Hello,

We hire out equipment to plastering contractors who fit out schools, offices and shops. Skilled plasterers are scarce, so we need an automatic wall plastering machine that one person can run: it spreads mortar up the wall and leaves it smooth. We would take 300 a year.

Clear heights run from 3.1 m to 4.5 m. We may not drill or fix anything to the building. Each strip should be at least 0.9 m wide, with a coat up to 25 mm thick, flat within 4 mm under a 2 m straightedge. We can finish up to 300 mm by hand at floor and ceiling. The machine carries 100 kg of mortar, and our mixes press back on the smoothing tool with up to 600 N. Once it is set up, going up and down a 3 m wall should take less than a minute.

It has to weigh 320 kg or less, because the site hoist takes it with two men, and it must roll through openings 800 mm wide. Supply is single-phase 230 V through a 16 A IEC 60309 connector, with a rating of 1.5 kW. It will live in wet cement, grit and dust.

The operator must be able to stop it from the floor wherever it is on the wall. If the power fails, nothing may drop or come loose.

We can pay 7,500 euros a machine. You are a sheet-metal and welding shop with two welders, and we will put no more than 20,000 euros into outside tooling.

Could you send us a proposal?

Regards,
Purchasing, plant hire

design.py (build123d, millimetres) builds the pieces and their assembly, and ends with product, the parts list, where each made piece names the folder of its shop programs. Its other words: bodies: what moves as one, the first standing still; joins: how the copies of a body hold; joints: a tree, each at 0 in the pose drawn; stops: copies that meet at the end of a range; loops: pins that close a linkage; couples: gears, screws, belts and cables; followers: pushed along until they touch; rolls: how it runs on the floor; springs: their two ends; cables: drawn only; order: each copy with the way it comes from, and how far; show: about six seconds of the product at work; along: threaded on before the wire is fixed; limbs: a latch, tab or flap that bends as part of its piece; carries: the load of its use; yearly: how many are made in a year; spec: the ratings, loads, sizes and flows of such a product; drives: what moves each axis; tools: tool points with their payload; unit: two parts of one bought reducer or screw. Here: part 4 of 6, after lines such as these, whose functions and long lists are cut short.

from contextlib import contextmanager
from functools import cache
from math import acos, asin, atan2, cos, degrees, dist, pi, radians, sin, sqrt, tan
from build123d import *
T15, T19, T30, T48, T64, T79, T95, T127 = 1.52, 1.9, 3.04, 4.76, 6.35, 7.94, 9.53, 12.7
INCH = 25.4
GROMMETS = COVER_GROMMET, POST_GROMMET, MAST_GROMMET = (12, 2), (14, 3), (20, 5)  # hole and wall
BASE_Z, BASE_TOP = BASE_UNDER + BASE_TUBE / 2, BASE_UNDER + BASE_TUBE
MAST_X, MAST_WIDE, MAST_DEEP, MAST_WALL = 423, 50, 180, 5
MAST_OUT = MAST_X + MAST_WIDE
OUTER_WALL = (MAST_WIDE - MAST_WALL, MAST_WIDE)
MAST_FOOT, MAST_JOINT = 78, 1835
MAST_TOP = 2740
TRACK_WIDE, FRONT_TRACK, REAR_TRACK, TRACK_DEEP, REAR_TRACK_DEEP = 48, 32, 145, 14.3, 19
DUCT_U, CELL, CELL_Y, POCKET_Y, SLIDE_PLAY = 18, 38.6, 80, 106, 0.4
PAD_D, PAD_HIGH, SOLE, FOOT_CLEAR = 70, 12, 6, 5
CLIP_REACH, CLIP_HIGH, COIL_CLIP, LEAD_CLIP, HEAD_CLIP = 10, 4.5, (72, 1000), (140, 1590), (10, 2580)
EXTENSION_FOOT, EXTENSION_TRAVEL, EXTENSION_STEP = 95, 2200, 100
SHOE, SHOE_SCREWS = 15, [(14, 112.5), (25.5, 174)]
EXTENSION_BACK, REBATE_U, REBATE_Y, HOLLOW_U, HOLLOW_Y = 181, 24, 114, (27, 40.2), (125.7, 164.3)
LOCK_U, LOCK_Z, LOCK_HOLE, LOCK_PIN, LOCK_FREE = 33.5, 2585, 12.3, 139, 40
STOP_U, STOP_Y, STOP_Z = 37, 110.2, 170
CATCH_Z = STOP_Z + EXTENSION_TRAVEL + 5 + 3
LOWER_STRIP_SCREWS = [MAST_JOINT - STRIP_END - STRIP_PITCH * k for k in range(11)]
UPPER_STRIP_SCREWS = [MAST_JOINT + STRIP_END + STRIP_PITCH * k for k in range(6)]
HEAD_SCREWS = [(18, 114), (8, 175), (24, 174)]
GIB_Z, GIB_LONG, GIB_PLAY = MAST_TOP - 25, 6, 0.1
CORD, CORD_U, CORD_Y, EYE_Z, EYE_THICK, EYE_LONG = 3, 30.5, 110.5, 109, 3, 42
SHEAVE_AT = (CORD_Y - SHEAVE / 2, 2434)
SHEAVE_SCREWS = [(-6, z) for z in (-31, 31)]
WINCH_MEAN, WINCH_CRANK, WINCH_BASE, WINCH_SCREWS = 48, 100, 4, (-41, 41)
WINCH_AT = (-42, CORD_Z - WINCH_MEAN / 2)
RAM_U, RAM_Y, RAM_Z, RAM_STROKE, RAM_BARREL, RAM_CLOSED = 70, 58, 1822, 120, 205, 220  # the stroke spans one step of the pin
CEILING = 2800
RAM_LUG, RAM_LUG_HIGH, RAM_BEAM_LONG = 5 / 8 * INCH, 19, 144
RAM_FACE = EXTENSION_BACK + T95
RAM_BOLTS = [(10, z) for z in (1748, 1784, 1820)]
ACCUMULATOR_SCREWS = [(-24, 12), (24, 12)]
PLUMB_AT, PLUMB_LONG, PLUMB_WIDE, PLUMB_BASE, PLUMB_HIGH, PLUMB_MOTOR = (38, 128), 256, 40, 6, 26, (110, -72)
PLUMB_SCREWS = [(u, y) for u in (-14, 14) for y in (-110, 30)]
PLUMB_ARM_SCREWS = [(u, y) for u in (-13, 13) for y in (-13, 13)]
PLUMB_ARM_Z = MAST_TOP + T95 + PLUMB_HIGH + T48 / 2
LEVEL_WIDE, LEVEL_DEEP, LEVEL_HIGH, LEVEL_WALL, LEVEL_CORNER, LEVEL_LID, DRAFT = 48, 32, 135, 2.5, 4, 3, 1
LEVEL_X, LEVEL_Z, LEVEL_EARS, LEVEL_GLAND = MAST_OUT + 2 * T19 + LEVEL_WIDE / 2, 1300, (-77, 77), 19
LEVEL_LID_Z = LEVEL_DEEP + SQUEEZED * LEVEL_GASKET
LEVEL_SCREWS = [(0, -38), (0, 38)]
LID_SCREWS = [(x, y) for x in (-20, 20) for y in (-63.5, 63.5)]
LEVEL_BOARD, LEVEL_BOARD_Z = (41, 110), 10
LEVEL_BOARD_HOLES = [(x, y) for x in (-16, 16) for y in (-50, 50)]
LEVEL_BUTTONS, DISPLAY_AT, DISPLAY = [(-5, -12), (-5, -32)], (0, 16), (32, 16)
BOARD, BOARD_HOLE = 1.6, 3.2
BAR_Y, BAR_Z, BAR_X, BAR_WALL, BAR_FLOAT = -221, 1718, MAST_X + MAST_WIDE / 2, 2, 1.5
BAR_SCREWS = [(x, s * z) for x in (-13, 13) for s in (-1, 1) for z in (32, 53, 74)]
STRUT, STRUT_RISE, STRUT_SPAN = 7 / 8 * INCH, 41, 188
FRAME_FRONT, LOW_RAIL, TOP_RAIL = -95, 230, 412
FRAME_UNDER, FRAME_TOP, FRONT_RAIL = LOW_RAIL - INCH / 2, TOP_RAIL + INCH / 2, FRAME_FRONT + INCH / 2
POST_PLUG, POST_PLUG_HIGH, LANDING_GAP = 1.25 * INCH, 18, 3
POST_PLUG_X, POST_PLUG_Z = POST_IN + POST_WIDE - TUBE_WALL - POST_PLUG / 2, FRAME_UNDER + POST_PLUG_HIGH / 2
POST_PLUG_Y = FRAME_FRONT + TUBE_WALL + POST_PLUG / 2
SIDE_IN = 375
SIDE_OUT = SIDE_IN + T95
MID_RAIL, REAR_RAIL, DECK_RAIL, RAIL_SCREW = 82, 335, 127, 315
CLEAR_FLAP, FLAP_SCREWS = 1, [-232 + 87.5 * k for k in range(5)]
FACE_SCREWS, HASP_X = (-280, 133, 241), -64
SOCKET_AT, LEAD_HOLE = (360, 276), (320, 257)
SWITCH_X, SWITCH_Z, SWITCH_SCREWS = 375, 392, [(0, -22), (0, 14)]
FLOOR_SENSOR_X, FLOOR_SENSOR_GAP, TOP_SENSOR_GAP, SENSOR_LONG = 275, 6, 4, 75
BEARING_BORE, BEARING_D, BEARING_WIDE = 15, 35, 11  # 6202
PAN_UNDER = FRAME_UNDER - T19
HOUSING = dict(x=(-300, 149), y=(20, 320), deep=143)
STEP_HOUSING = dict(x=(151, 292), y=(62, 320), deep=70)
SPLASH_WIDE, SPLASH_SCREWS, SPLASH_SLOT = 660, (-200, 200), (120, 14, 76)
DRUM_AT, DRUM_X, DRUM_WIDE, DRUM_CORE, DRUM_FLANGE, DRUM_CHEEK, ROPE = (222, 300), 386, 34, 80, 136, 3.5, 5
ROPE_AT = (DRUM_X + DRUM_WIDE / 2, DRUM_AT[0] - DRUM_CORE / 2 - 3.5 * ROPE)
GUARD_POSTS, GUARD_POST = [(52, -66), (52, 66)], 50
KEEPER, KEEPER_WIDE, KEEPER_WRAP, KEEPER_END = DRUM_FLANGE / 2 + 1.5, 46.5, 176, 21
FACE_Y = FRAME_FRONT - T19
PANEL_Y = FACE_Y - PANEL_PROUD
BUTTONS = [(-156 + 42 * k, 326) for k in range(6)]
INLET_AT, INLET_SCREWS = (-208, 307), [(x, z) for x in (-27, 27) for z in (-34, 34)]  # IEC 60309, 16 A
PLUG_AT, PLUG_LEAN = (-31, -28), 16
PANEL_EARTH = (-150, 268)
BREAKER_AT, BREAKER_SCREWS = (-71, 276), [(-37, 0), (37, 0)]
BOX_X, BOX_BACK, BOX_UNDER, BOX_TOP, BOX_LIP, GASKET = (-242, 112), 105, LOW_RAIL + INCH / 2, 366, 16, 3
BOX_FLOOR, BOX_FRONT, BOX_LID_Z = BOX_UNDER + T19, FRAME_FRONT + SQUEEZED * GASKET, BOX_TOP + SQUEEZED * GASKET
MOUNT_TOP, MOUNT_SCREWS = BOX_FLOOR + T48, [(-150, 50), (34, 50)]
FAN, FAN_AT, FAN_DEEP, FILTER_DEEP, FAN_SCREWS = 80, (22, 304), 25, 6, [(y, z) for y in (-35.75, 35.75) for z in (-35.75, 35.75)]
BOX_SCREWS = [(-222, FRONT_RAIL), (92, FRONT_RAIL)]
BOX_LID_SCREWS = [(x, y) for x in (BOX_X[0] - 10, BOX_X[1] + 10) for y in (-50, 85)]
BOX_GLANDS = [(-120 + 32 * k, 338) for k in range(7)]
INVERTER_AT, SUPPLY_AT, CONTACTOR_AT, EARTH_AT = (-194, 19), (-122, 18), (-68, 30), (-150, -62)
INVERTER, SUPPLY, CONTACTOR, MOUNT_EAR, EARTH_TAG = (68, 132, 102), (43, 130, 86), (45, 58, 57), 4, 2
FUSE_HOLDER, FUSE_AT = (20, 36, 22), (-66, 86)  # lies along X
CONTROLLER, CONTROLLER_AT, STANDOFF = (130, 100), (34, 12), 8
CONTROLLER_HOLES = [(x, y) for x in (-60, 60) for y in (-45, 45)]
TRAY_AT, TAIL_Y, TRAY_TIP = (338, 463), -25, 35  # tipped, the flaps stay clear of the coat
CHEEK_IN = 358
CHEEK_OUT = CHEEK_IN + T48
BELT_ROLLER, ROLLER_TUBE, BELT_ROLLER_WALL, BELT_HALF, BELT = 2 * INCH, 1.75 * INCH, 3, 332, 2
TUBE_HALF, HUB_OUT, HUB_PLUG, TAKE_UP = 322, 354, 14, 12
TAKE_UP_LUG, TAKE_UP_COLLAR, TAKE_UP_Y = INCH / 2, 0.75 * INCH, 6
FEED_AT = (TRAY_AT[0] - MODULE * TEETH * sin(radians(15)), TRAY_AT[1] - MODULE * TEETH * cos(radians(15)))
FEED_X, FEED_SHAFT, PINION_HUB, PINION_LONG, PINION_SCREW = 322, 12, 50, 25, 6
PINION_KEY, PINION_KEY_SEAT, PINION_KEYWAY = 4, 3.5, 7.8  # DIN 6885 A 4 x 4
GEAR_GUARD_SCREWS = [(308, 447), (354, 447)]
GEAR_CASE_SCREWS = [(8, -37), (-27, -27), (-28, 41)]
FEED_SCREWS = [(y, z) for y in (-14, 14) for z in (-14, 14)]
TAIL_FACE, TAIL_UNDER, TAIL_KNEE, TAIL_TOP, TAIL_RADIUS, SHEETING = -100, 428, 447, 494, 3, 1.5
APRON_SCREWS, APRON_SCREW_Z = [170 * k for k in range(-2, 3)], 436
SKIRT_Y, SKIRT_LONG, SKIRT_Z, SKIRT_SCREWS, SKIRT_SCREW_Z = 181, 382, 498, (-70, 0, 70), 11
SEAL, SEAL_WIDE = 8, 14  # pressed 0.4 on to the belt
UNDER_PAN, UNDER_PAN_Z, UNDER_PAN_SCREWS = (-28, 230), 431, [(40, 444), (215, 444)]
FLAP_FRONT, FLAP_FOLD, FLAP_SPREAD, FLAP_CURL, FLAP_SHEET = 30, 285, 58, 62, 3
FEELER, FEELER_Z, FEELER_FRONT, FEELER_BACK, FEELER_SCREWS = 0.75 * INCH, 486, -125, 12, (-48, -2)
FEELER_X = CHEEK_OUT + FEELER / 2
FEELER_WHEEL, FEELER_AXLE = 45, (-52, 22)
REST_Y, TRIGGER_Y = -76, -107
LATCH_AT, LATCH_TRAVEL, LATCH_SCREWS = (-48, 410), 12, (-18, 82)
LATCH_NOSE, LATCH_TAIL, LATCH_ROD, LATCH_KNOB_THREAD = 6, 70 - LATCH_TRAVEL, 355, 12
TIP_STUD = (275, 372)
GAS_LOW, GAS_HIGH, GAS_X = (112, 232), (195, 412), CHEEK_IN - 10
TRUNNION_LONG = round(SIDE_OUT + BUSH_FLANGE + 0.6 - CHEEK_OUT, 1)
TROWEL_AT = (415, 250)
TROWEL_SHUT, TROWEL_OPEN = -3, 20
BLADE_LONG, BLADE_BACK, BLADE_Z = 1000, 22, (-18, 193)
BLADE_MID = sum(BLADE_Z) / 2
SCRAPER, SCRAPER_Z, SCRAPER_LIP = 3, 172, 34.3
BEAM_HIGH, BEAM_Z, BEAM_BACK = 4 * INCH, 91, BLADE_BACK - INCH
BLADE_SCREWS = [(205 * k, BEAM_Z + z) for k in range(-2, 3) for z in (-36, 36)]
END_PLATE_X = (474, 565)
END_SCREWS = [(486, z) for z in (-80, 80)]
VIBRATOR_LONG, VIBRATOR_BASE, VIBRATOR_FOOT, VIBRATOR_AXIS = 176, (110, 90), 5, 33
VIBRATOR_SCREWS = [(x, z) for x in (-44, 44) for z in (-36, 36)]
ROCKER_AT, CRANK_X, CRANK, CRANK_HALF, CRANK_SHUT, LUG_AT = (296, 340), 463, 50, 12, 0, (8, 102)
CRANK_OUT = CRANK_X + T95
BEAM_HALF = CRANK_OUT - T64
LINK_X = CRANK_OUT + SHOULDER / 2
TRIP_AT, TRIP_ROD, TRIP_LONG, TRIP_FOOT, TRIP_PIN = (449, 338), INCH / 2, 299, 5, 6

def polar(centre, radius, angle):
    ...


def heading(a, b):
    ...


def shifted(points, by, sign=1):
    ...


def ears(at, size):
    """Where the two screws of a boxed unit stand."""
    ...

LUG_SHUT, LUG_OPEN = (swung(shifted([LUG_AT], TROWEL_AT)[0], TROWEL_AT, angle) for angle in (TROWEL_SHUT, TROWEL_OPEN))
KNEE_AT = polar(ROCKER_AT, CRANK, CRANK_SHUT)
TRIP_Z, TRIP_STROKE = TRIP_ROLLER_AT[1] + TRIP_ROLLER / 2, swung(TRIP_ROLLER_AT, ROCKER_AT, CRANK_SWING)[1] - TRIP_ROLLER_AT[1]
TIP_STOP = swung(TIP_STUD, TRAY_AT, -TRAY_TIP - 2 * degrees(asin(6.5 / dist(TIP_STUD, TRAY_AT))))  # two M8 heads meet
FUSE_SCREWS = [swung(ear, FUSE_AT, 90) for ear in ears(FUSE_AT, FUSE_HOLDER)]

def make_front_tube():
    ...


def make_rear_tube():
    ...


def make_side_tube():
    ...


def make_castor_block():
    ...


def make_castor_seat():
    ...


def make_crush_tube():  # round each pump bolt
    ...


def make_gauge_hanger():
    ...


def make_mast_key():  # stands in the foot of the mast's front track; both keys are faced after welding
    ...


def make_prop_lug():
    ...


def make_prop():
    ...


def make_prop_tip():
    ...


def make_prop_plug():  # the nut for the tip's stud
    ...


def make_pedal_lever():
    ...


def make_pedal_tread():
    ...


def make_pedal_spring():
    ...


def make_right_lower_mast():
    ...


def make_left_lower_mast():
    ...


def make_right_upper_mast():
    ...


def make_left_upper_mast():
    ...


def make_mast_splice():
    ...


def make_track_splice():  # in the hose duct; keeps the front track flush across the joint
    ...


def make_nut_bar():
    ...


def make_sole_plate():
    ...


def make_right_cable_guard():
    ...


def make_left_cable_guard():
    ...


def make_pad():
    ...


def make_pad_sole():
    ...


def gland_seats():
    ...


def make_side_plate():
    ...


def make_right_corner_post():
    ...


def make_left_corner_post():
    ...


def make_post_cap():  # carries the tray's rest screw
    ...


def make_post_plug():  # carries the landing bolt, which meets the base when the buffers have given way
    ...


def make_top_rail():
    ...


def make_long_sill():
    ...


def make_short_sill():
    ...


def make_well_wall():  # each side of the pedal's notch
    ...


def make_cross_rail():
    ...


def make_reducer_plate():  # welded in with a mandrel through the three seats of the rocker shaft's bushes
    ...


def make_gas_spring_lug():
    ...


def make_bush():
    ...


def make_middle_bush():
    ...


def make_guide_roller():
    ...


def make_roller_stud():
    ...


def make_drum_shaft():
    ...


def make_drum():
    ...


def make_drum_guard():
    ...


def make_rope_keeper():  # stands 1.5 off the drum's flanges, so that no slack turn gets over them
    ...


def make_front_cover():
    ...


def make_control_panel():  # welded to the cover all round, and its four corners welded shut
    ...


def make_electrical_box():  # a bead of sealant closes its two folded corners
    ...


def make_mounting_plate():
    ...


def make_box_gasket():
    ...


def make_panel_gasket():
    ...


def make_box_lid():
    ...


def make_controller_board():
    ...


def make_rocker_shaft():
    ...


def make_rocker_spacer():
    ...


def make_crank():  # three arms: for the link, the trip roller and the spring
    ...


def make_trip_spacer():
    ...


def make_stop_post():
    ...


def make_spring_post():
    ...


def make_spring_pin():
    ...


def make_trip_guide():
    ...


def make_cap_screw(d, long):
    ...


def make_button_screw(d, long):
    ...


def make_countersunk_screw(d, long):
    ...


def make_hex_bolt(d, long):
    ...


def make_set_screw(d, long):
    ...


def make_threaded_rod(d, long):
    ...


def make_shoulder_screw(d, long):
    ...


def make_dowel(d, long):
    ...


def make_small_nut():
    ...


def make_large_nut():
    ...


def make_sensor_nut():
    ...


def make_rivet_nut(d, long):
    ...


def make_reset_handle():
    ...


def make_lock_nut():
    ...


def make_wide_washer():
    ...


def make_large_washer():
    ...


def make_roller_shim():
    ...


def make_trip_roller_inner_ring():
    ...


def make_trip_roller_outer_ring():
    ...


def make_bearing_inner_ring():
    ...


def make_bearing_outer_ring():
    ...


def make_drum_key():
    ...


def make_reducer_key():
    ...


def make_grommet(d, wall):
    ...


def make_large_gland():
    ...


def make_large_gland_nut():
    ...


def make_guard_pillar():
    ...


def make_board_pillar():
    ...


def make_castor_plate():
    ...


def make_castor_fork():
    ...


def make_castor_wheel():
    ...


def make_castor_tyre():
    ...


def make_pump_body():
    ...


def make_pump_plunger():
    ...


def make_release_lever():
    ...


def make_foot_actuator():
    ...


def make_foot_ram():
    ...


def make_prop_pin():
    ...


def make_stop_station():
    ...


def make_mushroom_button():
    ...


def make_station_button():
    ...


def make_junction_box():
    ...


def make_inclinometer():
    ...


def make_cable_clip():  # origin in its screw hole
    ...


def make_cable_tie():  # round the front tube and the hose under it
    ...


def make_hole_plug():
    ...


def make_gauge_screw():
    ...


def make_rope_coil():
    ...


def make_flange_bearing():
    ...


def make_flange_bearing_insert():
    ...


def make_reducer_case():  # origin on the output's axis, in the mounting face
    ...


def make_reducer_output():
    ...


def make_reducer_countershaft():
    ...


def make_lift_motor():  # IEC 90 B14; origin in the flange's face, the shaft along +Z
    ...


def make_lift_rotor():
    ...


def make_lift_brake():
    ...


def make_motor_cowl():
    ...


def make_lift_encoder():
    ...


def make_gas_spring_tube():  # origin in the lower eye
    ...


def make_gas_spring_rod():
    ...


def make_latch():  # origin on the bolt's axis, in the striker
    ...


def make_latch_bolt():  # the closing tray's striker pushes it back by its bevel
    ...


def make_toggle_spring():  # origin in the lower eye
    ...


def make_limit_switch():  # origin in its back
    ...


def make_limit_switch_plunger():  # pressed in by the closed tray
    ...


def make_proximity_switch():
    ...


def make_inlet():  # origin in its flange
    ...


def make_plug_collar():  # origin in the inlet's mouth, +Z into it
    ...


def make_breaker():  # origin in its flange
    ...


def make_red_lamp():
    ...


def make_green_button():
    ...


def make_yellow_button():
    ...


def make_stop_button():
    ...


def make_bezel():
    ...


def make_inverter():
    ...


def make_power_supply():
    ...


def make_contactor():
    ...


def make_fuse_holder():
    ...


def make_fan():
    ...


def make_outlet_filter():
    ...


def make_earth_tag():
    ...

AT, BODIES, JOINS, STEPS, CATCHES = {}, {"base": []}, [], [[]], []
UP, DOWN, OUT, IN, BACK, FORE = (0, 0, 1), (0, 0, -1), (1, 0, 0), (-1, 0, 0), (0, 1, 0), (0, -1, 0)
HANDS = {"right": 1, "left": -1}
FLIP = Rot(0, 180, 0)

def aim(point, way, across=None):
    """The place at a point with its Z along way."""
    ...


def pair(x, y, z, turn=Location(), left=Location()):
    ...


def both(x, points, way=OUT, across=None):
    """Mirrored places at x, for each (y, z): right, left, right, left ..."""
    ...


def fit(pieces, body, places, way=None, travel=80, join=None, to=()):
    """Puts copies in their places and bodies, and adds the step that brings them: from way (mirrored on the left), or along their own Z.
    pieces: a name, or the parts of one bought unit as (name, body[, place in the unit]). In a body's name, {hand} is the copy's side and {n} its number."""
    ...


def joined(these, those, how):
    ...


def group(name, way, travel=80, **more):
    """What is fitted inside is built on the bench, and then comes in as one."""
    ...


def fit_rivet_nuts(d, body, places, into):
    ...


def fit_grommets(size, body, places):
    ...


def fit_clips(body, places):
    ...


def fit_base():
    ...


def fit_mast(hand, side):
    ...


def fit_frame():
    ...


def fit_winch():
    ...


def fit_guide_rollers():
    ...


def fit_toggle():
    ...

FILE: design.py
def fit_electrics():
    floor = lambda points, z=0: [Pos(x, y, MOUNT_TOP + z) for x, y in points]
    with group("electrical box", FORE, [(0, 0, 6), (0, -260, 0)]):
        box = fit("Electrical box", "carriage", [Pos(0, 0, BOX_UNDER)], UP)
        fit_rivet_nuts(4, "carriage", [Pos(x, y, BOX_TOP) for x, y in BOX_LID_SCREWS], box)
        fit("Mounting plate", "carriage", [Pos(0, 0, BOX_FLOOR)], travel=140)
        fit("Button screw M4x6", "carriage", [aim((x, y, BOX_UNDER), DOWN) for x, y in MOUNT_SCREWS])
        for piece, at, screw, deep in (("Fan", aim((BOX_X[0], *FAN_AT), IN), "M4x35", FAN_DEEP), ("Outlet filter", aim((BOX_X[1], *FAN_AT), OUT), "M4x16", FILTER_DEEP)):
            fit_rivet_nuts(4, "carriage", [at * Pos(y, z) for y, z in FAN_SCREWS], box)
            fit(piece, "carriage", [at])
            fit(f"Button screw {screw}", "carriage", [at * Pos(y, z, deep) for y, z in FAN_SCREWS])
        fit("Large gland", "carriage", [aim((x, BOX_BACK, z), BACK) for x, z in BOX_GLANDS])
        fit("Large gland nut", "carriage", [aim((x, BOX_BACK - T19, z), FORE) for x, z in BOX_GLANDS])
        for piece, at, size in (("Inverter", INVERTER_AT, INVERTER), ("Power supply", SUPPLY_AT, SUPPLY), ("Contactor", CONTACTOR_AT, CONTACTOR)):
            fit(piece, "carriage", floor([at]), travel=140)
            fit("Button screw M4x8", "carriage", floor(ears(at, size), MOUNT_EAR), travel=140)
        fit("Fuse holder", "carriage", [Pos(*FUSE_AT, MOUNT_TOP) * Rot(0, 0, 90)], travel=140)
        fit("Button screw M4x8", "carriage", floor(FUSE_SCREWS, MOUNT_EAR), travel=140)
        fit("Earth tag", "carriage", floor([EARTH_AT]), travel=140)
        fit("Button screw M4x6", "carriage", floor([EARTH_AT], EARTH_TAG), travel=140)
        fit("Board pillar", "carriage", floor(shifted(CONTROLLER_HOLES, CONTROLLER_AT)), travel=140)
        fit("Controller board", "carriage", floor([CONTROLLER_AT], STANDOFF), travel=140)
        fit("Button screw M3x6", "carriage", floor(shifted(CONTROLLER_HOLES, CONTROLLER_AT), STANDOFF + BOARD), travel=140)
    fit("Hex bolt M5x16", "carriage", floor(BOX_SCREWS), travel=20)
    fit("Box gasket", "carriage", [Pos(0, 0, BOX_TOP)], FORE, 240)
    fit("Box lid", "carriage", [Pos(0, 0, BOX_LID_Z)], travel=[(0, 0, 4), (0, -240, 0)])
    fit("Button screw M4x12", "carriage", [Pos(x, y, BOX_LID_Z + T19) for x, y in BOX_LID_SCREWS])
    fit([("Latch", "carriage"), ("Latch bolt", "latch bolt")], None, [Pos(0, *LATCH_AT)], UP)
    fit("Hex bolt M5x12", "carriage", [aim((x, FRONT_RAIL + INCH / 2 + 3, TOP_RAIL), BACK) for x in LATCH_SCREWS], travel=14)
    fit("Proximity switch", "carriage", [aim((FLOOR_SENSOR_X, FRONT_RAIL, BASE_TOP + FLOOR_SENSOR_GAP), DOWN)])
    fit("Sensor nut", "carriage", [Pos(FLOOR_SENSOR_X, FRONT_RAIL, BOX_UNDER)], travel=50)


def fit_covers():
    on_panel = lambda points, proud=0: [aim((x, PANEL_Y - proud, z), FORE) for x, z in points]
    screws = shifted(INLET_SCREWS, INLET_AT) + shifted(BREAKER_SCREWS, BREAKER_AT)
    with group("face", FORE, 120):
        face = fit("Front cover", "carriage", [Pos(0, FRAME_FRONT, LOW_RAIL)], FORE)
        desk = fit("Control panel", "carriage", [Pos(0, PANEL_Y, LOW_RAIL)], FORE, join="weld", to=face)
        fit_rivet_nuts(4, "carriage", on_panel(screws), desk)
        fit("Panel gasket", "carriage", [Pos(0, FRAME_FRONT, LOW_RAIL)], BACK, join="glue", to=face)
        fit("Button screw M4x10", "carriage", on_panel([PANEL_EARTH]))
        for piece, deep in (("Earth tag", T19), ("Small nut", T19 + EARTH_TAG)):
            fit(piece, "carriage", [aim((PANEL_EARTH[0], PANEL_Y + deep, PANEL_EARTH[1]), BACK)])
        for piece, at in zip(("Red lamp", "Green button", "Stop button", "Yellow button", "Green button", "Red lamp"), BUTTONS):
            fit(piece, "carriage", on_panel([at]), BACK)
        fit("Bezel", "carriage", on_panel(BUTTONS))
        fit("Breaker", "carriage", [Pos(BREAKER_AT[0], PANEL_Y, BREAKER_AT[1])], FORE)
        plug = Pos(0, *PLUG_AT) * Rot(-PLUG_LEAN, 0, 0)
        fit([("Inlet", "carriage"), ("Plug collar", "carriage", plug), ("Plug grip", "carriage", plug)], None, [Pos(INLET_AT[0], PANEL_Y, INLET_AT[1])], FORE)
        fit("Button screw M4x12", "carriage", on_panel(screws, 4))
    fit("Button screw M5x12", "carriage", [aim((x, FACE_Y, LOW_RAIL), FORE) for x in FACE_SCREWS])
    fit("Hasp", "carriage", [Pos(HASP_X, FACE_Y, LOW_RAIL)], FORE)
    fit("Button screw M5x12", "carriage", [aim((HASP_X, FACE_Y - T19, LOW_RAIL), FORE)])
    fit("Clear flap", "carriage", [Pos(0, FACE_Y, TOP_RAIL)], FORE, 120)
    fit("Button screw M5x12", "carriage", [aim((x, FACE_Y - 1, TOP_RAIL), FORE) for x in FLAP_SCREWS])
    fit_grommets(COVER_GROMMET, "carriage", both(LEAD_HOLE[0], [(FACE_Y, LEAD_HOLE[1])], FORE))
    fit("Cable connector", "carriage", both(SOCKET_AT[0], [(FACE_Y, SOCKET_AT[1])], FORE))
    fit([("Limit switch", "carriage"), ("Limit switch plunger", "{hand} switch plunger")], None, pair(SWITCH_X, FRAME_FRONT, SWITCH_Z), FORE)
    fit("Button screw M4x35", "carriage", both(SWITCH_X, [(FRAME_FRONT - 24, SWITCH_Z + z) for _, z in SWITCH_SCREWS], FORE))
    with group("floor pan", DOWN, 160):
        floor = fit("Floor pan", "carriage", [Pos(0, 0, PAN_UNDER)], UP)
        fit("Motor housing", "carriage", [Pos(0, 0, PAN_UNDER - HOUSING["deep"])], DOWN, join="weld", to=floor)
        fit("Step housing", "carriage", [Pos(STEP_HOUSING["x"][0], 0, PAN_UNDER - STEP_HOUSING["deep"])], DOWN, join="weld", to=floor)
    fit("Button screw M6x12", "carriage", both(RAIL_SCREW, [(MID_RAIL, PAN_UNDER)], DOWN))
    fit("Buffer", "carriage", both(RAIL_SCREW, [(FRONT_RAIL, PAN_UNDER), (REAR_RAIL, PAN_UNDER)], DOWN))
    fit("Nut", "carriage", both(POST_PLUG_X, [(POST_PLUG_Y, FRAME_UNDER)], DOWN), travel=12)
    fit("Hex bolt M8x20", "carriage", both(POST_PLUG_X, [(POST_PLUG_Y, BASE_TOP + LANDING_GAP + 5.3)], DOWN))
    fit("Deck", "carriage", [Pos(0, 0, FRAME_TOP)], UP)
    fit("Button screw M5x12", "carriage", both(RAIL_SCREW, [(FRONT_RAIL, FRAME_TOP + T15)], UP))
    fit("Button screw M6x12", "carriage", both(RAIL_SCREW, [(DECK_RAIL, FRAME_TOP + T15)], UP))


def fit_belt_roller(body, y, right_hub, moves):
    at = [(y, TRAY_AT[1])]
    mesh = (0, *polar((0, 0), 1, heading(TRAY_AT, FEED_AT)))
    with group(body, None, moves):
        roller = fit("Roller tube", body, [Pos(0, *at[0]) * Rot(heading(TRAY_AT, FEED_AT), 0, 0)], UP)
        hubs = [fit(piece, body, [place], join="glue", to=roller)[0] for piece, place in zip((right_hub, "Roller hub"), both(TUBE_HALF, at, OUT, mesh))]
        if right_hub == "Gear hub":
            fit("Dowel 6x10", body, [AT[right_hub][0] * aim((ROLLER_TUBE / 2 - 10.2, 0, -HUB_PLUG / 2), OUT)], join="press", to=hubs[:1])
        fit("Roller lagging", body, [aim((0, *at[0]), OUT)], travel="wound", join="glue", to=roller)
        if right_hub == "Gear hub":
            fit("Gear case", "tray", [Pos(CHEEK_IN, *FEED_AT)], IN, 740)
        fit("Distance tube", "tray", [aim((0, *at[0]), OUT)], travel=740)
        fit([("Bearing outer ring", body), ("Bearing inner ring", "tray")], None, both(HUB_OUT - BEARING_WIDE, at), join="press", to=hubs)
        fit("Roller axle", "tray", [Pos(0, *at[0])], OUT, 740)
        fit("Axle spacer", "tray", both(HUB_OUT, at))


def fit_tray():
    bed = fit("Tray bed", "tray", [Pos(0, (TRAY_AT[0] + TAIL_Y) / 2, TRAY_AT[1] + BELT_ROLLER / 2 - 0.3)], UP)
    cheeks = fit("Tray cheek", "tray", pair(CHEEK_IN + T48 / 2, *TRAY_AT), OUT, join="weld", to=bed)
    beam = fit("Tail beam", "tray", [Pos(0, TAIL_FACE, TAIL_UNDER)], FORE, 100, join="weld", to=cheeks)
    fit("Striker", "tray", [Pos(0, *LATCH_AT)], DOWN, 100, join="weld", to=beam)
    fit("Feed motor bracket", "tray", [Pos(FEED_X, *FEED_AT)], DOWN, join="weld", to=cheeks[:1])
    fit("Take up lug", "tray", pair(CHEEK_OUT + TAKE_UP_LUG / 2, TAKE_UP_Y, TRAY_AT[1]), OUT, join="weld", to=cheeks)
    fit_rivet_nuts(4, "tray", [aim((x, TAIL_FACE, APRON_SCREW_Z), FORE) for x in APRON_SCREWS], beam)
    fit_belt_roller("tail roller", TAIL_Y, "Roller hub", [(0, 15.5, 0), (0, 0, -140)])
    fit("Take up collar", "tray", both(CHEEK_OUT, [(TAIL_Y, TRAY_AT[1])]))
    fit("Hex bolt M8x30", "tray", both(CHEEK_OUT + TAKE_UP_LUG, [(TAIL_Y, TRAY_AT[1])]))
    fit("Set screw M6x40", "tray", both(CHEEK_OUT + TAKE_UP_LUG / 2, [(TAIL_Y + TAKE_UP_COLLAR / 2 + 40, TRAY_AT[1])], BACK))
    fit_belt_roller("head roller", TRAY_AT[0], "Gear hub", [(0, 120, 0)])
    fit("Feed belt", "tray", [Pos(0, *TRAY_AT)], travel="wound")  # laid round the rollers and closed by its lace's pin
    motor = aim((FEED_X, *FEED_AT), OUT)
    phase = Rot(0, 0, heading(TRAY_AT, FEED_AT))
    fit([("Feed motor", "tray"), ("Feed motor shaft", "feed pinion", phase)], None, [motor], IN, 50)
    fit("Button screw M5x16", "tray", [motor * Pos(y, z, T64) for y, z in FEED_SCREWS])
    pinion = motor * phase * Pos(0, 0, HUB_OUT - PINION_LONG - FEED_X)
    fit("Pinion key", "feed pinion", [motor * phase * Pos(PINION_KEY_SEAT, 0, 0)], travel=[(0, *polar((0, 0), 3, heading(TRAY_AT, FEED_AT))), (40, 0, 0)])
    fit("Feed pinion", "feed pinion", [pinion])
    fit("Set screw M5x6", "feed pinion", [pinion * aim((PINION_KEY_SEAT + PINION_KEY + 6, 0, PINION_SCREW), OUT)], travel=20)
    fit("Gear guard", "tray", [Pos(CHEEK_OUT, *FEED_AT)], OUT)
    fit("Button screw M4x6", "tray", both(CHEEK_OUT + T15, GEAR_GUARD_SCREWS)[::2])
    fit("Tapping screw 2.9x13", "tray", both(CHEEK_OUT + T15, shifted(GEAR_CASE_SCREWS, FEED_AT))[::2])
    with group("under pan", DOWN, 100):
        cover = fit("Under pan", "tray", [Pos(0, 0, UNDER_PAN_Z)])
        fit_rivet_nuts(4, "tray", both(CHEEK_IN, UNDER_PAN_SCREWS), cover)
    fit("Button screw M4x12", "tray", both(CHEEK_OUT, UNDER_PAN_SCREWS))
    fit("Apron", "tray", [Pos(0, TAIL_FACE, TAIL_UNDER)], (0, -0.7, 0.7))
    fit("Clamp strip", "tray", [Pos(0, TAIL_FACE - SHEETING, APRON_SCREW_Z)], FORE)
    fit("Button screw M4x12", "tray", [aim((x, TAIL_FACE - SHEETING - T30, APRON_SCREW_Z), FORE) for x in APRON_SCREWS])
    for hand, side in HANDS.items():
        fit(f"{hand.capitalize()} flap", "tray", [Pos(side * (CHEEK_IN - FLAP_SHEET / 2), FLAP_FRONT, SKIRT_Z)], UP)
        with group(f"{hand} skirt", UP, [(0, 0, 3), (-60 * side, 0, 0), (0, -80, 20)]):
            skirt = fit("Skirt", "tray", [Pos(side * (CHEEK_IN - FLAP_SHEET), SKIRT_Y, SKIRT_Z) * Rot(0, 0, 90 - 90 * side)])
            fit("Skirt seal", "tray", [Pos(side * (BELT_HALF - 1 - SEAL_WIDE / 2), 0, SKIRT_Z - SEAL)], DOWN, join="glue", to=skirt)
    fit("Button screw M4x10", "tray", both(CHEEK_IN - FLAP_SHEET - T15, [(SKIRT_Y + y, SKIRT_Z + SKIRT_SCREW_Z) for y in SKIRT_SCREWS], IN), travel=40)
    fit("Cap screw M8x12", "tray", both(CHEEK_OUT, [TIP_STUD]))
    fit("Nut", "tray", both(CHEEK_IN, [TIP_STUD], IN), travel=12)
    fit("Feeler arm", "tray", pair(FEELER_X, 0, FEELER_Z), OUT)
    fit("Cap screw M5x25", "tray", both(CHEEK_OUT + FEELER, [(y, FEELER_Z) for y in FEELER_SCREWS]))
    fit("Threaded rod M8x100", "tray", pair(FEELER_X, REST_Y, FRAME_TOP + T15 + 100))
    fit("Nut", "tray", pair(FEELER_X, REST_Y, FEELER_Z + FEELER / 2))
    fit("Thin nut", "tray", both(FEELER_X, [(TRIGGER_Y, FEELER_Z - FEELER / 2)], DOWN))
    fit("Hex bolt M6x45", "tray", both(FEELER_X, [(TRIGGER_Y, SWITCH_Z + 54)], DOWN))
    fit([("Feeler fork", "tray"), ("Feeler wheel", "{hand} feeler", aim((0, *FEELER_AXLE), OUT))], None, pair(FEELER_X, FEELER_FRONT, FEELER_Z), FORE)


TROWEL = Pos(0, *TROWEL_AT) * Rot(TROWEL_SHUT, 0, 0)


def fit_trowel():
    on = lambda places: [TROWEL * at for at in places]
    wall = (0, *polar((0, 0), 1, TROWEL_SHUT))
    beam = fit("Trowel beam", "trowel", on([Pos(0, BLADE_BACK - INCH / 2, BEAM_Z)]), UP)
    fit("Trowel arm", "trowel", on(pair(CHEEK_OUT - T95 / 2, 0, 0)), (0, -0.7, -0.7), join="weld", to=beam)
    fit("Trowel lug", "trowel", on(pair(BEAM_HALF + T64 / 2, *LUG_AT)), OUT, join="weld", to=beam)
    fit("Vibrator seat", "trowel", on([Pos(0, BEAM_BACK, BEAM_Z)]), FORE, join="weld", to=beam)
    fit_rivet_nuts(5, "trowel", on(aim((x, BLADE_BACK, z), BACK) for x, z in BLADE_SCREWS), beam)
    fit("Trowel blade", "trowel", on([Pos(0, BLADE_BACK, 0)]), wall)
    fit("Countersunk screw M5x16", "trowel", on(aim((x, BLADE_BACK + T48, z), BACK) for x, z in BLADE_SCREWS))
    for (hand, side), at in zip(HANDS.items(), on(pair(END_PLATE_X[0], BLADE_BACK, BLADE_MID, left=FLIP))):
        with group(f"{hand} end plate", FORE, 60):
            plate = fit("End plate", "trowel", [at], FORE)
            fit("End plate rib", "trowel", [at * Pos(2, -T30, 0)], FORE, join="weld", to=plate)
        fit("Countersunk screw M5x16", "trowel", on(aim((side * x, BLADE_BACK + T48, BLADE_MID + z), BACK) for x, z in END_SCREWS))
        fit("Small lock nut", "trowel", on(aim((side * x, BLADE_BACK - T30, BLADE_MID + z), FORE) for x, z in END_SCREWS))
    fit("Scraper", "trowel", on([Pos(0, BLADE_BACK, SCRAPER_Z)]), FORE)
    fit("Clamp strip", "trowel", on([Pos(0, BLADE_BACK - SCRAPER, SCRAPER_Z)]), FORE)
    fit("Button screw M4x10", "trowel", on(aim((x, BLADE_BACK - SCRAPER - T30, SCRAPER_Z), FORE) for x in APRON_SCREWS))
    fit("Vibrator", "trowel", on([Pos(0, BEAM_BACK - T79, BEAM_Z)]), FORE)
    fit("Cap screw M6x12", "trowel", on(aim((x, BEAM_BACK - T79 - VIBRATOR_FOOT, BEAM_Z + z), FORE) for x, z in VIBRATOR_SCREWS))


def hang(body, at, screw):
    fit("Trunnion", body, both(CHEEK_OUT, [at]), travel=40)
    fit(screw, body, both(CHEEK_OUT + TRUNNION_LONG + 3, [at]), travel=50)


def fit_carriage():
    fit_frame()
    fit_winch()
    fit_guide_rollers()
    fit("Guard pillar", "carriage", both(SIDE_OUT, shifted(GUARD_POSTS, DRUM_AT)))
    for hand, side in HANDS.items():
        with group(f"{hand} drum guard", (side, 0, 0)):
            guard = fit("Drum guard", "carriage", [Pos(side * (SIDE_OUT + GUARD_POST + T19 / 2), *DRUM_AT)], OUT)
            fit("Rope keeper", "carriage", [Pos(side * (SIDE_OUT + GUARD_POST - KEEPER_WIDE / 2), *DRUM_AT)], IN, join="weld", to=guard)
    fit("Button screw M6x12", "carriage", both(SIDE_OUT + GUARD_POST + T19, shifted(GUARD_POSTS, DRUM_AT)))
    fit_toggle()
    fit([("Gas spring rod", "{hand} gas rod"), ("Gas spring tube", "{hand} gas tube")], None, pair(GAS_X, *GAS_LOW, Rot(heading(GAS_LOW, GAS_HIGH) - 90, 0, 0)), (0, *polar((0, 0), 1, heading(GAS_LOW, GAS_HIGH))), 280)
    fit("Shoulder screw 8x20", "carriage", both(CHEEK_IN, [GAS_LOW], IN), travel=35)
    fit_electrics()
    fit_covers()
    fit("Cap screw M8x8", "carriage", both(SIDE_IN, [TIP_STOP], IN))
    with group("tray", UP, 200, aside={"Latch bolt-1": [LATCH_TRAVEL, 0, 0]}):
        fit_tray()
    hang("tray", TRAY_AT, "Cap screw M8x45")
    for side, at in zip(HANDS.values(), both(CHEEK_IN, [GAS_HIGH], IN)):
        fit("Shoulder screw 8x20", "tray", [at], travel=[(-32 * side, 0, 0), (0, 0, -54), (0, 260, 0)])
        fit("Thin nut", "tray", [aim((side * CHEEK_OUT, *GAS_HIGH), (side, 0, 0))], travel=[(7 * side, 0, 0), (0, 0, 320)])
    rod_end = LATCH_TAIL - 10 + LATCH_ROD
    fit(f"Threaded rod M5x{LATCH_ROD}", "latch bolt", [aim((rod_end, *LATCH_AT), OUT)], travel=400)  # frees the tray by hand
    fit("Latch knob", "latch bolt", [aim((rod_end - LATCH_KNOB_THREAD, *LATCH_AT), OUT)], travel=30)
    fit("Splash plate", "carriage", [Pos(0, REAR_RAIL, BOX_UNDER)], BACK, 140)
    fit("Button screw M5x12", "carriage", [Pos(x, REAR_RAIL, BOX_UNDER + T15) for x in SPLASH_SCREWS])
    with group("trowel", BACK, 150):
        fit_trowel()
    hang("trowel", TROWEL_AT, "Cap screw M8x40")
    fit("Toggle link", "{hand} link", pair(LINK_X, *KNEE_AT, Rot(heading(KNEE_AT, LUG_SHUT), 0, 0)), OUT, 40)
    fit("Shoulder screw 8x10", "crank", both(CRANK_OUT, [KNEE_AT]), travel=40)
    for side, screw in zip(HANDS.values(), both(CRANK_OUT, [LUG_SHUT])):
        fit("Shoulder screw 8x10", "trowel", [screw], travel=[(30 * side, 0, 0), (0, -40, 0), (120 * side, 0, 0)])
    fit("Trip foot", "trip rod", [Pos(*TRIP_AT, TRIP_Z)], travel=[(0, 0, 2), (0, 45, 0), (0, 0, 320)])
    rod = fit("Trip rod", "trip rod", [Pos(*TRIP_AT, TRIP_Z + TRIP_FOOT)], UP, 200)
    fit("Trip cap", "trip rod", [aim((*TRIP_AT, TRIP_Z + TRIP_LONG + 2 * TRIP_FOOT), DOWN)], UP)
    fit("Dowel 3x16", "trip rod", [aim((TRIP_AT[0] - 8, TRIP_AT[1], TRIP_Z + TRIP_FOOT + z), OUT) for z in (TRIP_PIN, TRIP_LONG - TRIP_PIN)], join="press", to=rod)


def fit_extension(hand, side):
    name, body, out, inward = hand.capitalize(), f"{hand} extension", (side, 0, 0), (-side, 0, 0)
    at = lambda u, y, z: (side * (MAST_X + u), y, z)
    turn = Location() if side > 0 else FLIP
    strip = Pos(at(REAR_TRACK_DEEP, REAR_TRACK, 0)) * Rot(0, 0, 90 + 90 * side)
    with group(body, UP, 2700):
        fit("Extension splice", body, [Pos(at(HOLLOW_U[0] + INCH / 4, REAR_TRACK, MAST_JOINT))], UP)
        for part, way, screws in (("lower", DOWN, LOWER_STRIP_SCREWS), ("upper", UP, UPPER_STRIP_SCREWS)):
            fit(f"{name} {part} extension", body, [Pos(at(0, 0, 0))], way, 230)
            fit(f"{part.capitalize()} guide strip", body, [strip], IN)
            heads = [aim(at(REAR_TRACK_DEEP - T48, REAR_TRACK, z), inward) for z in screws]
            fit("Countersunk screw M5x25", body, heads[:2])
            fit("Countersunk screw M5x12", body, heads[2:])
        fit("Cap screw M6x12", body, [aim(at(STOP_U, REBATE_Y, STOP_Z), FORE)])
        fit(f"{name} track shoe", body, [Pos(at(0, 0, EXTENSION_FOOT))], DOWN)
        fit("Countersunk screw M5x25", body, [aim(at(u, y, EXTENSION_FOOT - SHOE), DOWN) for u, y in SHOE_SCREWS])
        fit("Rope eye", body, [Pos(at(CORD_U, REBATE_Y, EYE_Z))], FORE)
        fit("Button screw M6x12", body, [aim(at(CORD_U, REBATE_Y - EYE_THICK, EYE_Z), FORE)])
        fit_clips(body, [aim(at(HEAD_CLIP[0], EXTENSION_BACK, HEAD_CLIP[1]), BACK, out)])
        fit(f"{name} head plate", body, [Pos(at(0, 0, MAST_TOP))], UP)
        fit("Countersunk screw M5x25", body, [Pos(at(u, y, MAST_TOP + T95)) for u, y in HEAD_SCREWS])
    CATCHES.extend(fit("Button screw M6x16", "base", [aim(at(MAST_WIDE, STOP_Y, CATCH_Z), out)]))
    fit("Gib screw", "base", [aim(at(OUTER_WALL[0] - SLIDE_PLAY + GIB_PLAY, REAR_TRACK, GIB_Z), out)])
    fit("Lock pin", f"{hand} lock pin", [aim(at(LOCK_U, 0, LOCK_Z), FORE)], travel=140)
    fit_hand_winch(hand, side)
    rope = (side * ROPE_AT[0], ROPE_AT[1])
    with group(f"{hand} rope end", DOWN):
        fit("Rope terminal", body, [Pos(*rope, MAST_TOP + T95)], DOWN)
        fit("Nut", body, [aim((*rope, MAST_TOP), DOWN)], UP)
    fit("Lock nut", body, [Pos(*rope, MAST_TOP + T95)])
    slide, ram = Pos(at(*PLUMB_AT, MAST_TOP + T95)), Pos(at(RAM_U, RAM_Y, RAM_Z))
    fit([("Plumb slide", body), ("Plumb saddle", f"{hand} saddle")], None, [slide], UP, 100)
    fit("Button screw M5x12", body, [slide * Pos(u, y, PLUMB_BASE) for u, y in PLUMB_SCREWS])
    fit("Plumb arm", f"{hand} saddle", [Pos(at(*PLUMB_AT, PLUMB_ARM_Z)) * turn], UP)
    fit("Button screw M5x12", f"{hand} saddle", [slide * Pos(u, y, PLUMB_HIGH + T48) for u, y in PLUMB_ARM_SCREWS])
    with group(f"{hand} ram bracket", out, 120):
        plate = fit("Ram plate", body, [Pos(at(RAM_U, RAM_FACE - T95 / 2, RAM_Z)) * Rot(0, 0, 90 - 90 * side)], BACK)
        beam = fit("Ram beam", body, [Pos(at(RAM_U, EXTENSION_BACK, RAM_Z - RAM_LUG_HIGH - INCH))], FORE, join="weld", to=plate)
        lug = fit("Ram lug", body, [ram], join="weld", to=beam)
        fit([("Ram barrel", f"{hand} ram"), ("Ram rod", f"{hand} push rod")], None, [ram], UP, 60)
        fit("Dowel 8x28", body, [aim(at(RAM_U - 14, RAM_Y, RAM_Z), out)], join="press", to=lug)
    fit("Cap screw M8x20", body, [aim(at(u, RAM_FACE, z), BACK) for u, z in RAM_BOLTS])
    fit("Accumulator", body, [Pos(at(RAM_U, RAM_FACE, RAM_Z))], BACK, 140)
    fit("Button screw M5x12", body, [aim(at(RAM_U + u, RAM_FACE + 4, RAM_Z + z), BACK) for u, z in ACCUMULATOR_SCREWS], travel=100)
    fit("Push rod", f"{hand} push rod", [ram * Pos(0, 0, RAM_CLOSED)], UP, 620)
    fit("Set screw M10x25", f"{hand} push rod", [Pos(at(RAM_U, RAM_Y, CEILING - SOLE - 2))])
    pad = fit("Pad", f"{hand} push rod", [aim(at(RAM_U, RAM_Y, CEILING - SOLE), DOWN)], UP)
    fit("Pad sole", f"{hand} push rod", [Pos(at(RAM_U, RAM_Y, CEILING - SOLE))], join="glue", to=pad)


def fit_hand_winch(hand, side):
    out = (side, 0, 0)
    at = lambda u, y, z: (side * (MAST_X + u), y, z)
    fit("Sheave", f"{hand} sheave", [aim(at(CORD_U, *SHEAVE_AT), out)])
    with group(f"{hand} sheave cover", out):
        cover = fit("Sheave cover", "base", [aim(at(MAST_WIDE, *SHEAVE_AT), out)])
        fit("Dowel 8x55", "base", [aim(at(0.2, *SHEAVE_AT), out)], join="press", to=cover)
    fit("Countersunk screw M5x12", "base", [aim(at(MAST_WIDE + T48, y, z), out) for y, z in shifted(SHEAVE_SCREWS, SHEAVE_AT)])
    fit([("Hand winch", "base"), ("Hand winch crank", f"{hand} winch")], None, [aim(at(CORD_U, *WINCH_AT), out)], FORE)
    fit("Button screw M6x12", "base", [aim(at(CORD_U, -WINCH_BASE, WINCH_AT[1] + z), FORE) for z in WINCH_SCREWS])


def level_box(side):
    """The level box's own frame: origin in its back, Y up, Z toward the operator."""
    return aim((side * LEVEL_X, MAST_DEEP, LEVEL_Z), FORE)


def fit_level_box(hand, side):
    box = level_box(side)
    on = lambda points, z: [box * Pos(x, y, z) for x, y in points]
    fit("Level bracket", "base", [box * Rot(0, 0, 90 - 90 * side)], OUT)
    fit("Button screw M4x6", "base", [aim((side * (MAST_OUT + T19), MAST_DEEP - LEVEL_GLAND, LEVEL_Z + z), (side, 0, 0)) for z in LEVEL_EARS])
    fit("Level case", "base", [box], travel=40)
    fit("Button screw M4x6", "base", on(LEVEL_SCREWS, LEVEL_WALL), travel=40)
    fit("Small gland", "base", [box * seat for seat in gland_seats()], travel=40)
    for seat, way in zip(gland_seats(), (1, -1)):
        fit("Small gland nut", "base", [box * seat * Pos(0, 0, -LEVEL_WALL) * FLIP], travel=[(0, 0, -10 * way), (0, -40, 0)])
    fit("Level board", "base", on([(0, 0)], LEVEL_BOARD_Z), travel=40)
    fit("Tapping screw 2.9x9.5", "base", on(LEVEL_BOARD_HOLES, LEVEL_BOARD_Z + BOARD), travel=40)
    fit("Level gasket", "base", on([(0, 0)], LEVEL_DEEP), travel=40)
    with group(f"{hand} level lid", FORE, 40):
        lid = fit("Level lid", "base", on([(0, 0)], LEVEL_LID_Z))
        fit("Level display", "base", on([DISPLAY_AT], LEVEL_LID_Z), BACK, join="glue", to=lid)
        fit("Level button", "base", on(LEVEL_BUTTONS, LEVEL_LID_Z + LEVEL_LID))
        fit("Level button nut", "base", on(LEVEL_BUTTONS, LEVEL_LID_Z - 2.5), BACK)
    fit("Tapping screw 2.9x13", "base", on(LID_SCREWS, LEVEL_LID_Z + LEVEL_LID), travel=40)


def fit_crossbar():
    with group("crossbar", FORE, 100):
        bar = fit("Crossbar", "base", [Pos(0, BAR_Y, BAR_Z)], UP)
        arms = fit("Crossbar arm", "base", pair(BAR_X, -T48, BAR_Z), BACK, join="weld", to=bar)
        fit("Crossbar plate", "base", pair(BAR_X, 0, BAR_Z), BACK, join="weld", to=arms)
        fit("Crossbar strut", "base", pair(BAR_X, 0, BAR_Z - INCH / 2 - STRUT_SPAN * tan(radians(STRUT_RISE)), Rot(90 - STRUT_RISE, 0, 0)), DOWN, join="weld", to=arms)
        gussets = fit("Crossbar gusset", "base", pair(BAR_X - INCH / 2, BAR_Y + INCH / 2, BAR_Z - 7, FLIP, FLIP), DOWN, join="weld", to=arms)
        joined(gussets, bar, "weld")
    fit("Button screw M5x12", "base", [at for x, z in BAR_SCREWS for at in both(BAR_X + x, [(-T48, BAR_Z + z)], FORE)], travel=20)


fit_base()
for hand, side in HANDS.items():
    fit_mast(hand, side)
with group("carriage", UP, 2700):
    fit_carriage()
for hand, side in HANDS.items():
    fit_extension(hand, side)
    fit_level_box(hand, side)
fit_crossbar()

if __name__ == "__main__":
    assembly = Compound(children=[
        *[at * make_front_tube() for at in AT["Front tube"]],  # Front tube
        *[at * make_side_tube() for at in AT["Side tube"]],  # Side tube
        *[at * make_rear_tube() for at in AT["Rear tube"]],  # Rear tube
        *[at * make_castor_block() for at in AT["Castor block"]],  # Castor block
        *[at * make_castor_seat() for at in AT["Castor seat"]],  # Castor seat
        *[at * make_mast_key() for at in AT["Mast key"]],  # Mast key
        *[at * make_prop_lug() for at in AT["Prop lug"]],  # Prop lug
        *[at * make_crush_tube() for at in AT["Crush tube"]],  # Crush tube
        *[at * make_gauge_hanger() for at in AT["Gauge hanger"]],  # Gauge hanger
        *[at * make_large_nut() for at in AT["Large nut"]],  # Large nut
        *[at * make_gauge_screw() for at in AT["Gauge screw"]],  # Gauge screw
        *[at * make_castor_plate() for at in AT["Castor plate"]],  # Castor plate
        *[at * make_castor_fork() for at in AT["Castor fork"]],  # Castor fork
        *[at * make_castor_wheel() for at in AT["Castor wheel"]],  # Castor wheel
        *[at * make_castor_tyre() for at in AT["Castor tyre"]],  # Castor tyre
        *[at * make_hex_bolt(8, 12) for at in AT["Hex bolt M8x12"]],  # Hex bolt M8x12
        *[at * make_prop() for at in AT["Prop"]],  # Prop
        *[at * make_prop_plug() for at in AT["Prop plug"]],  # Prop plug
        *[at * make_button_screw(5, 12) for at in AT["Button screw M5x12"]],  # Button screw M5x12
        *[at * make_prop_tip() for at in AT["Prop tip"]],  # Prop tip
        *[at * make_threaded_rod(10, 55) for at in AT["Threaded rod M10x55"]],  # Threaded rod M10x55
        *[at * make_hex_bolt(8, 45) for at in AT["Hex bolt M8x45"]],  # Hex bolt M8x45
        *[at * make_lock_nut() for at in AT["Lock nut"]],  # Lock nut
        *[at * make_prop_pin() for at in AT["Prop pin"]],  # Prop pin
        *[at * make_pump_body() for at in AT["Pump body"]],  # Pump body
        *[at * make_release_lever() for at in AT["Release lever"]],  # Release lever
        *[at * make_cap_screw(8, 50) for at in AT["Cap screw M8x50"]],  # Cap screw M8x50
        *[at * make_pedal_spring() for at in AT["Pedal spring"]],  # Pedal spring
        *[at * make_pump_plunger() for at in AT["Pump plunger"]],  # Pump plunger
        *[at * make_pedal_lever() for at in AT["Pedal lever"]],  # Pedal lever
        *[at * make_pedal_tread() for at in AT["Pedal tread"]],  # Pedal tread
        *[at * make_dowel(10, 32) for at in AT["Dowel 10x32"]],  # Dowel 10x32
        *[at * make_cable_tie() for at in AT["Cable tie"]],  # Cable tie
        *[at * make_right_lower_mast() for at in AT["Right lower mast"]],  # Right lower mast
        *[at * make_sole_plate() for at in AT["Sole plate"]],  # Sole plate
        *[at * make_nut_bar() for at in AT["Nut bar"]],  # Nut bar
        *[at * make_button_screw(6, 20) for at in AT["Button screw M6x20"]],  # Button screw M6x20
        *[at * make_foot_actuator() for at in AT["Foot actuator"]],  # Foot actuator
        *[at * make_foot_ram() for at in AT["Foot ram"]],  # Foot ram
        *[at * make_button_screw(6, 12) for at in AT["Button screw M6x12"]],  # Button screw M6x12

        *[at * make_pad() for at in AT["Pad"]],  # Pad
        *[at * make_pad_sole() for at in AT["Pad sole"]],  # Pad sole
        *[at * make_mast_splice() for at in AT["Mast splice"]],  # Mast splice
        *[at * make_button_screw(8, 20) for at in AT["Button screw M8x20"]],  # Button screw M8x20
        *[at * make_track_splice() for at in AT["Track splice"]],  # Track splice
        *[at * make_countersunk_screw(5, 12) for at in AT["Countersunk screw M5x12"]],  # Countersunk screw M5x12
        *[at * make_right_upper_mast() for at in AT["Right upper mast"]],  # Right upper mast
        *[at * make_cap_screw(10, 40) for at in AT["Cap screw M10x40"]],  # Cap screw M10x40
        *[at * make_grommet(20, 5) for at in AT["Grommet 20x5"]],  # Grommet 20x5
        *[at * make_right_cable_guard() for at in AT["Right cable guard"]],  # Right cable guard
        *[at * make_button_screw(5, 8) for at in AT["Button screw M5x8"]],  # Button screw M5x8
        *[at * make_junction_box() for at in AT["Junction box"]],  # Junction box
        *[at * make_button_screw(4, 6) for at in AT["Button screw M4x6"]],  # Button screw M4x6
        *[at * make_inclinometer() for at in AT["Inclinometer"]],  # Inclinometer
        *[at * make_cable_clip() for at in AT["Cable clip"]],  # Cable clip
        *[at * make_left_lower_mast() for at in AT["Left lower mast"]],  # Left lower mast
        *[at * make_left_upper_mast() for at in AT["Left upper mast"]],  # Left upper mast
        *[at * make_left_cable_guard() for at in AT["Left cable guard"]],  # Left cable guard
        *[at * make_stop_station() for at in AT["Stop station"]],  # Stop station
        *[at * make_mushroom_button() for at in AT["Mushroom button"]],  # Mushroom button
        *[at * make_station_button() for at in AT["Station button"]],  # Station button
        *[at * make_right_corner_post() for at in AT["Right corner post"]],  # Right corner post
        *[at * make_left_corner_post() for at in AT["Left corner post"]],  # Left corner post
        *[at * make_post_cap() for at in AT["Post cap"]],  # Post cap
        *[at * make_top_rail() for at in AT["Top rail"]],  # Top rail
        *[at * make_long_sill() for at in AT["Long sill"]],  # Long sill
        *[at * make_short_sill() for at in AT["Short sill"]],  # Short sill
        *[at * make_side_plate() for at in AT["Side plate"]],  # Side plate
        *[at * make_cross_rail() for at in AT["Cross rail"]],  # Cross rail
        *[at * make_well_wall() for at in AT["Well wall"]],  # Well wall
        *[at * make_reducer_plate() for at in AT["Reducer plate"]],  # Reducer plate
        *[at * make_gas_spring_lug() for at in AT["Gas spring lug"]],  # Gas spring lug
        *[at * make_rivet_nut(4, 7.5) for at in AT["Rivet nut M4x7.5"]],  # Rivet nut M4x7.5
        *[at * make_rivet_nut(5, 8.5) for at in AT["Rivet nut M5x8.5"]],  # Rivet nut M5x8.5
        *[at * make_rivet_nut(6, 10) for at in AT["Rivet nut M6x10"]],  # Rivet nut M6x10
        *[at * make_hole_plug() for at in AT["Hole plug"]],  # Hole plug
        *[at * make_post_plug() for at in AT["Post plug"]],  # Post plug
        *[at * make_large_gland() for at in AT["Large gland"]],  # Large gland
        *[at * make_limit_switch() for at in AT["Limit switch"]],  # Limit switch
        *[at * make_limit_switch_plunger() for at in AT["Limit switch plunger"]],  # Limit switch plunger
        *[at * make_button_screw(4, 35) for at in AT["Button screw M4x35"]],  # Button screw M4x35
        *[at * make_grommet(14, 3) for at in AT["Grommet 14x3"]],  # Grommet 14x3
        *[at * make_bush() for at in AT["Bush"]],  # Bush
        *[at * make_middle_bush() for at in AT["Middle bush"]],  # Middle bush
        *[at * make_drum_shaft() for at in AT["Drum shaft"]],  # Drum shaft
        *[at * make_reducer_key() for at in AT["Reducer key"]],  # Reducer key
        *[at * make_reducer_case() for at in AT["Reducer case"]],  # Reducer case
        *[at * make_reducer_output() for at in AT["Reducer output"]],  # Reducer output
        *[at * make_reducer_countershaft() for at in AT["Reducer countershaft"]],  # Reducer countershaft
        *[at * make_lift_motor() for at in AT["Lift motor"]],  # Lift motor
        *[at * make_lift_rotor() for at in AT["Lift rotor"]],  # Lift rotor
        *[at * make_lift_brake() for at in AT["Lift brake"]],  # Lift brake
        *[at * make_motor_cowl() for at in AT["Motor cowl"]],  # Motor cowl
        *[at * make_lift_encoder() for at in AT["Lift encoder"]],  # Lift encoder
        *[at * make_flange_bearing() for at in AT["Flange bearing"]],  # Flange bearing
        *[at * make_flange_bearing_insert() for at in AT["Flange bearing insert"]],  # Flange bearing insert
        *[at * make_set_screw(6, 6) for at in AT["Set screw M6x6"]],  # Set screw M6x6
        *[at * make_hex_bolt(10, 25) for at in AT["Hex bolt M10x25"]],  # Hex bolt M10x25
        *[at * make_hex_bolt(8, 20) for at in AT["Hex bolt M8x20"]],  # Hex bolt M8x20
        *[at * make_drum_key() for at in AT["Drum key"]],  # Drum key
        *[at * make_drum() for at in AT["Drum"]],  # Drum
        *[at * make_set_screw(8, 20) for at in AT["Set screw M8x20"]],  # Set screw M8x20
        *[at * make_rope_coil() for at in AT["Rope coil"]],  # Rope coil
        *[at * make_set_screw(6, 10) for at in AT["Set screw M6x10"]],  # Set screw M6x10
        *[at * make_roller_shim() for at in AT["Roller shim"]],  # Roller shim
        *[at * make_guide_roller() for at in AT["Guide roller"]],  # Guide roller
        *[at * make_bearing_outer_ring() for at in AT["Bearing outer ring"]],  # Bearing outer ring
        *[at * make_bearing_inner_ring() for at in AT["Bearing inner ring"]],  # Bearing inner ring
        *[at * make_roller_stud() for at in AT["Roller stud"]],  # Roller stud
        *[at * make_large_washer() for at in AT["Large washer"]],  # Large washer
        *[at * make_button_screw(10, 55) for at in AT["Button screw M10x55"]],  # Button screw M10x55
        *[at * make_guard_pillar() for at in AT["Guard pillar"]],  # Guard pillar
        *[at * make_drum_guard() for at in AT["Drum guard"]],  # Drum guard
        *[at * make_rope_keeper() for at in AT["Rope keeper"]],  # Rope keeper
        *[at * make_proximity_switch() for at in AT["Proximity switch"]],  # Proximity switch
        *[at * make_sensor_nut() for at in AT["Sensor nut"]],  # Sensor nut
        *[at * make_stop_post() for at in AT["Stop post"]],  # Stop post
        *[at * make_button_screw(10, 25) for at in AT["Button screw M10x25"]],  # Button screw M10x25
        *[at * make_spring_post() for at in AT["Spring post"]],  # Spring post
        *[at * make_button_screw(6, 16) for at in AT["Button screw M6x16"]],  # Button screw M6x16
        *[at * make_rocker_shaft() for at in AT["Rocker shaft"]],  # Rocker shaft
        *[at * make_rocker_spacer() for at in AT["Rocker spacer"]],  # Rocker spacer
        *[at * make_crank() for at in AT["Crank"]],  # Crank
        *[at * make_spring_pin() for at in AT["Spring pin"]],  # Spring pin
        *[at * make_trip_spacer() for at in AT["Trip spacer"]],  # Trip spacer
        *[at * make_trip_roller_inner_ring() for at in AT["Trip roller inner ring"]],  # Trip roller inner ring
        *[at * make_trip_roller_outer_ring() for at in AT["Trip roller outer ring"]],  # Trip roller outer ring
        *[at * make_button_screw(8, 25) for at in AT["Button screw M8x25"]],  # Button screw M8x25
        *[at * make_reset_handle() for at in AT["Reset handle"]],  # Reset handle
        *[at * make_wide_washer() for at in AT["Wide washer"]],  # Wide washer
        *[at * make_trip_guide() for at in AT["Trip guide"]],  # Trip guide
        *[at * make_toggle_spring() for at in AT["Toggle spring"]],  # Toggle spring
        *[at * make_shoulder_screw(8, 10) for at in AT["Shoulder screw 8x10"]],  # Shoulder screw 8x10
        *[at * make_gas_spring_rod() for at in AT["Gas spring rod"]],  # Gas spring rod
        *[at * make_gas_spring_tube() for at in AT["Gas spring tube"]],  # Gas spring tube
        *[at * make_shoulder_screw(8, 20) for at in AT["Shoulder screw 8x20"]],  # Shoulder screw 8x20
        *[at * make_electrical_box() for at in AT["Electrical box"]],  # Electrical box
        *[at * make_mounting_plate() for at in AT["Mounting plate"]],  # Mounting plate
        *[at * make_fan() for at in AT["Fan"]],  # Fan
        *[at * make_outlet_filter() for at in AT["Outlet filter"]],  # Outlet filter
        *[at * make_button_screw(4, 16) for at in AT["Button screw M4x16"]],  # Button screw M4x16
        *[at * make_large_gland_nut() for at in AT["Large gland nut"]],  # Large gland nut
        *[at * make_inverter() for at in AT["Inverter"]],  # Inverter
        *[at * make_button_screw(4, 8) for at in AT["Button screw M4x8"]],  # Button screw M4x8
        *[at * make_power_supply() for at in AT["Power supply"]],  # Power supply
        *[at * make_contactor() for at in AT["Contactor"]],  # Contactor
        *[at * make_fuse_holder() for at in AT["Fuse holder"]],  # Fuse holder
        *[at * make_earth_tag() for at in AT["Earth tag"]],  # Earth tag
        *[at * make_board_pillar() for at in AT["Board pillar"]],  # Board pillar
        *[at * make_controller_board() for at in AT["Controller board"]],  # Controller board
        *[at * make_button_screw(3, 6) for at in AT["Button screw M3x6"]],  # Button screw M3x6
        *[at * make_hex_bolt(5, 16) for at in AT["Hex bolt M5x16"]],  # Hex bolt M5x16
        *[at * make_box_gasket() for at in AT["Box gasket"]],  # Box gasket
        *[at * make_box_lid() for at in AT["Box lid"]],  # Box lid
        *[at * make_button_screw(4, 12) for at in AT["Button screw M4x12"]],  # Button screw M4x12
        *[at * make_latch() for at in AT["Latch"]],  # Latch
        *[at * make_latch_bolt() for at in AT["Latch bolt"]],  # Latch bolt
        *[at * make_hex_bolt(5, 12) for at in AT["Hex bolt M5x12"]],  # Hex bolt M5x12
        *[at * make_front_cover() for at in AT["Front cover"]],  # Front cover
        *[at * make_control_panel() for at in AT["Control panel"]],  # Control panel
        *[at * make_panel_gasket() for at in AT["Panel gasket"]],  # Panel gasket
        *[at * make_button_screw(4, 10) for at in AT["Button screw M4x10"]],  # Button screw M4x10
        *[at * make_small_nut() for at in AT["Small nut"]],  # Small nut
        *[at * make_red_lamp() for at in AT["Red lamp"]],  # Red lamp
        *[at * make_green_button() for at in AT["Green button"]],  # Green button
        *[at * make_stop_button() for at in AT["Stop button"]],  # Stop button
        *[at * make_yellow_button() for at in AT["Yellow button"]],  # Yellow button
        *[at * make_bezel() for at in AT["Bezel"]],  # Bezel
        *[at * make_breaker() for at in AT["Breaker"]],  # Breaker
        *[at * make_inlet() for at in AT["Inlet"]],  # Inlet
        *[at * make_plug_collar() for at in AT["Plug collar"]],  # Plug collar
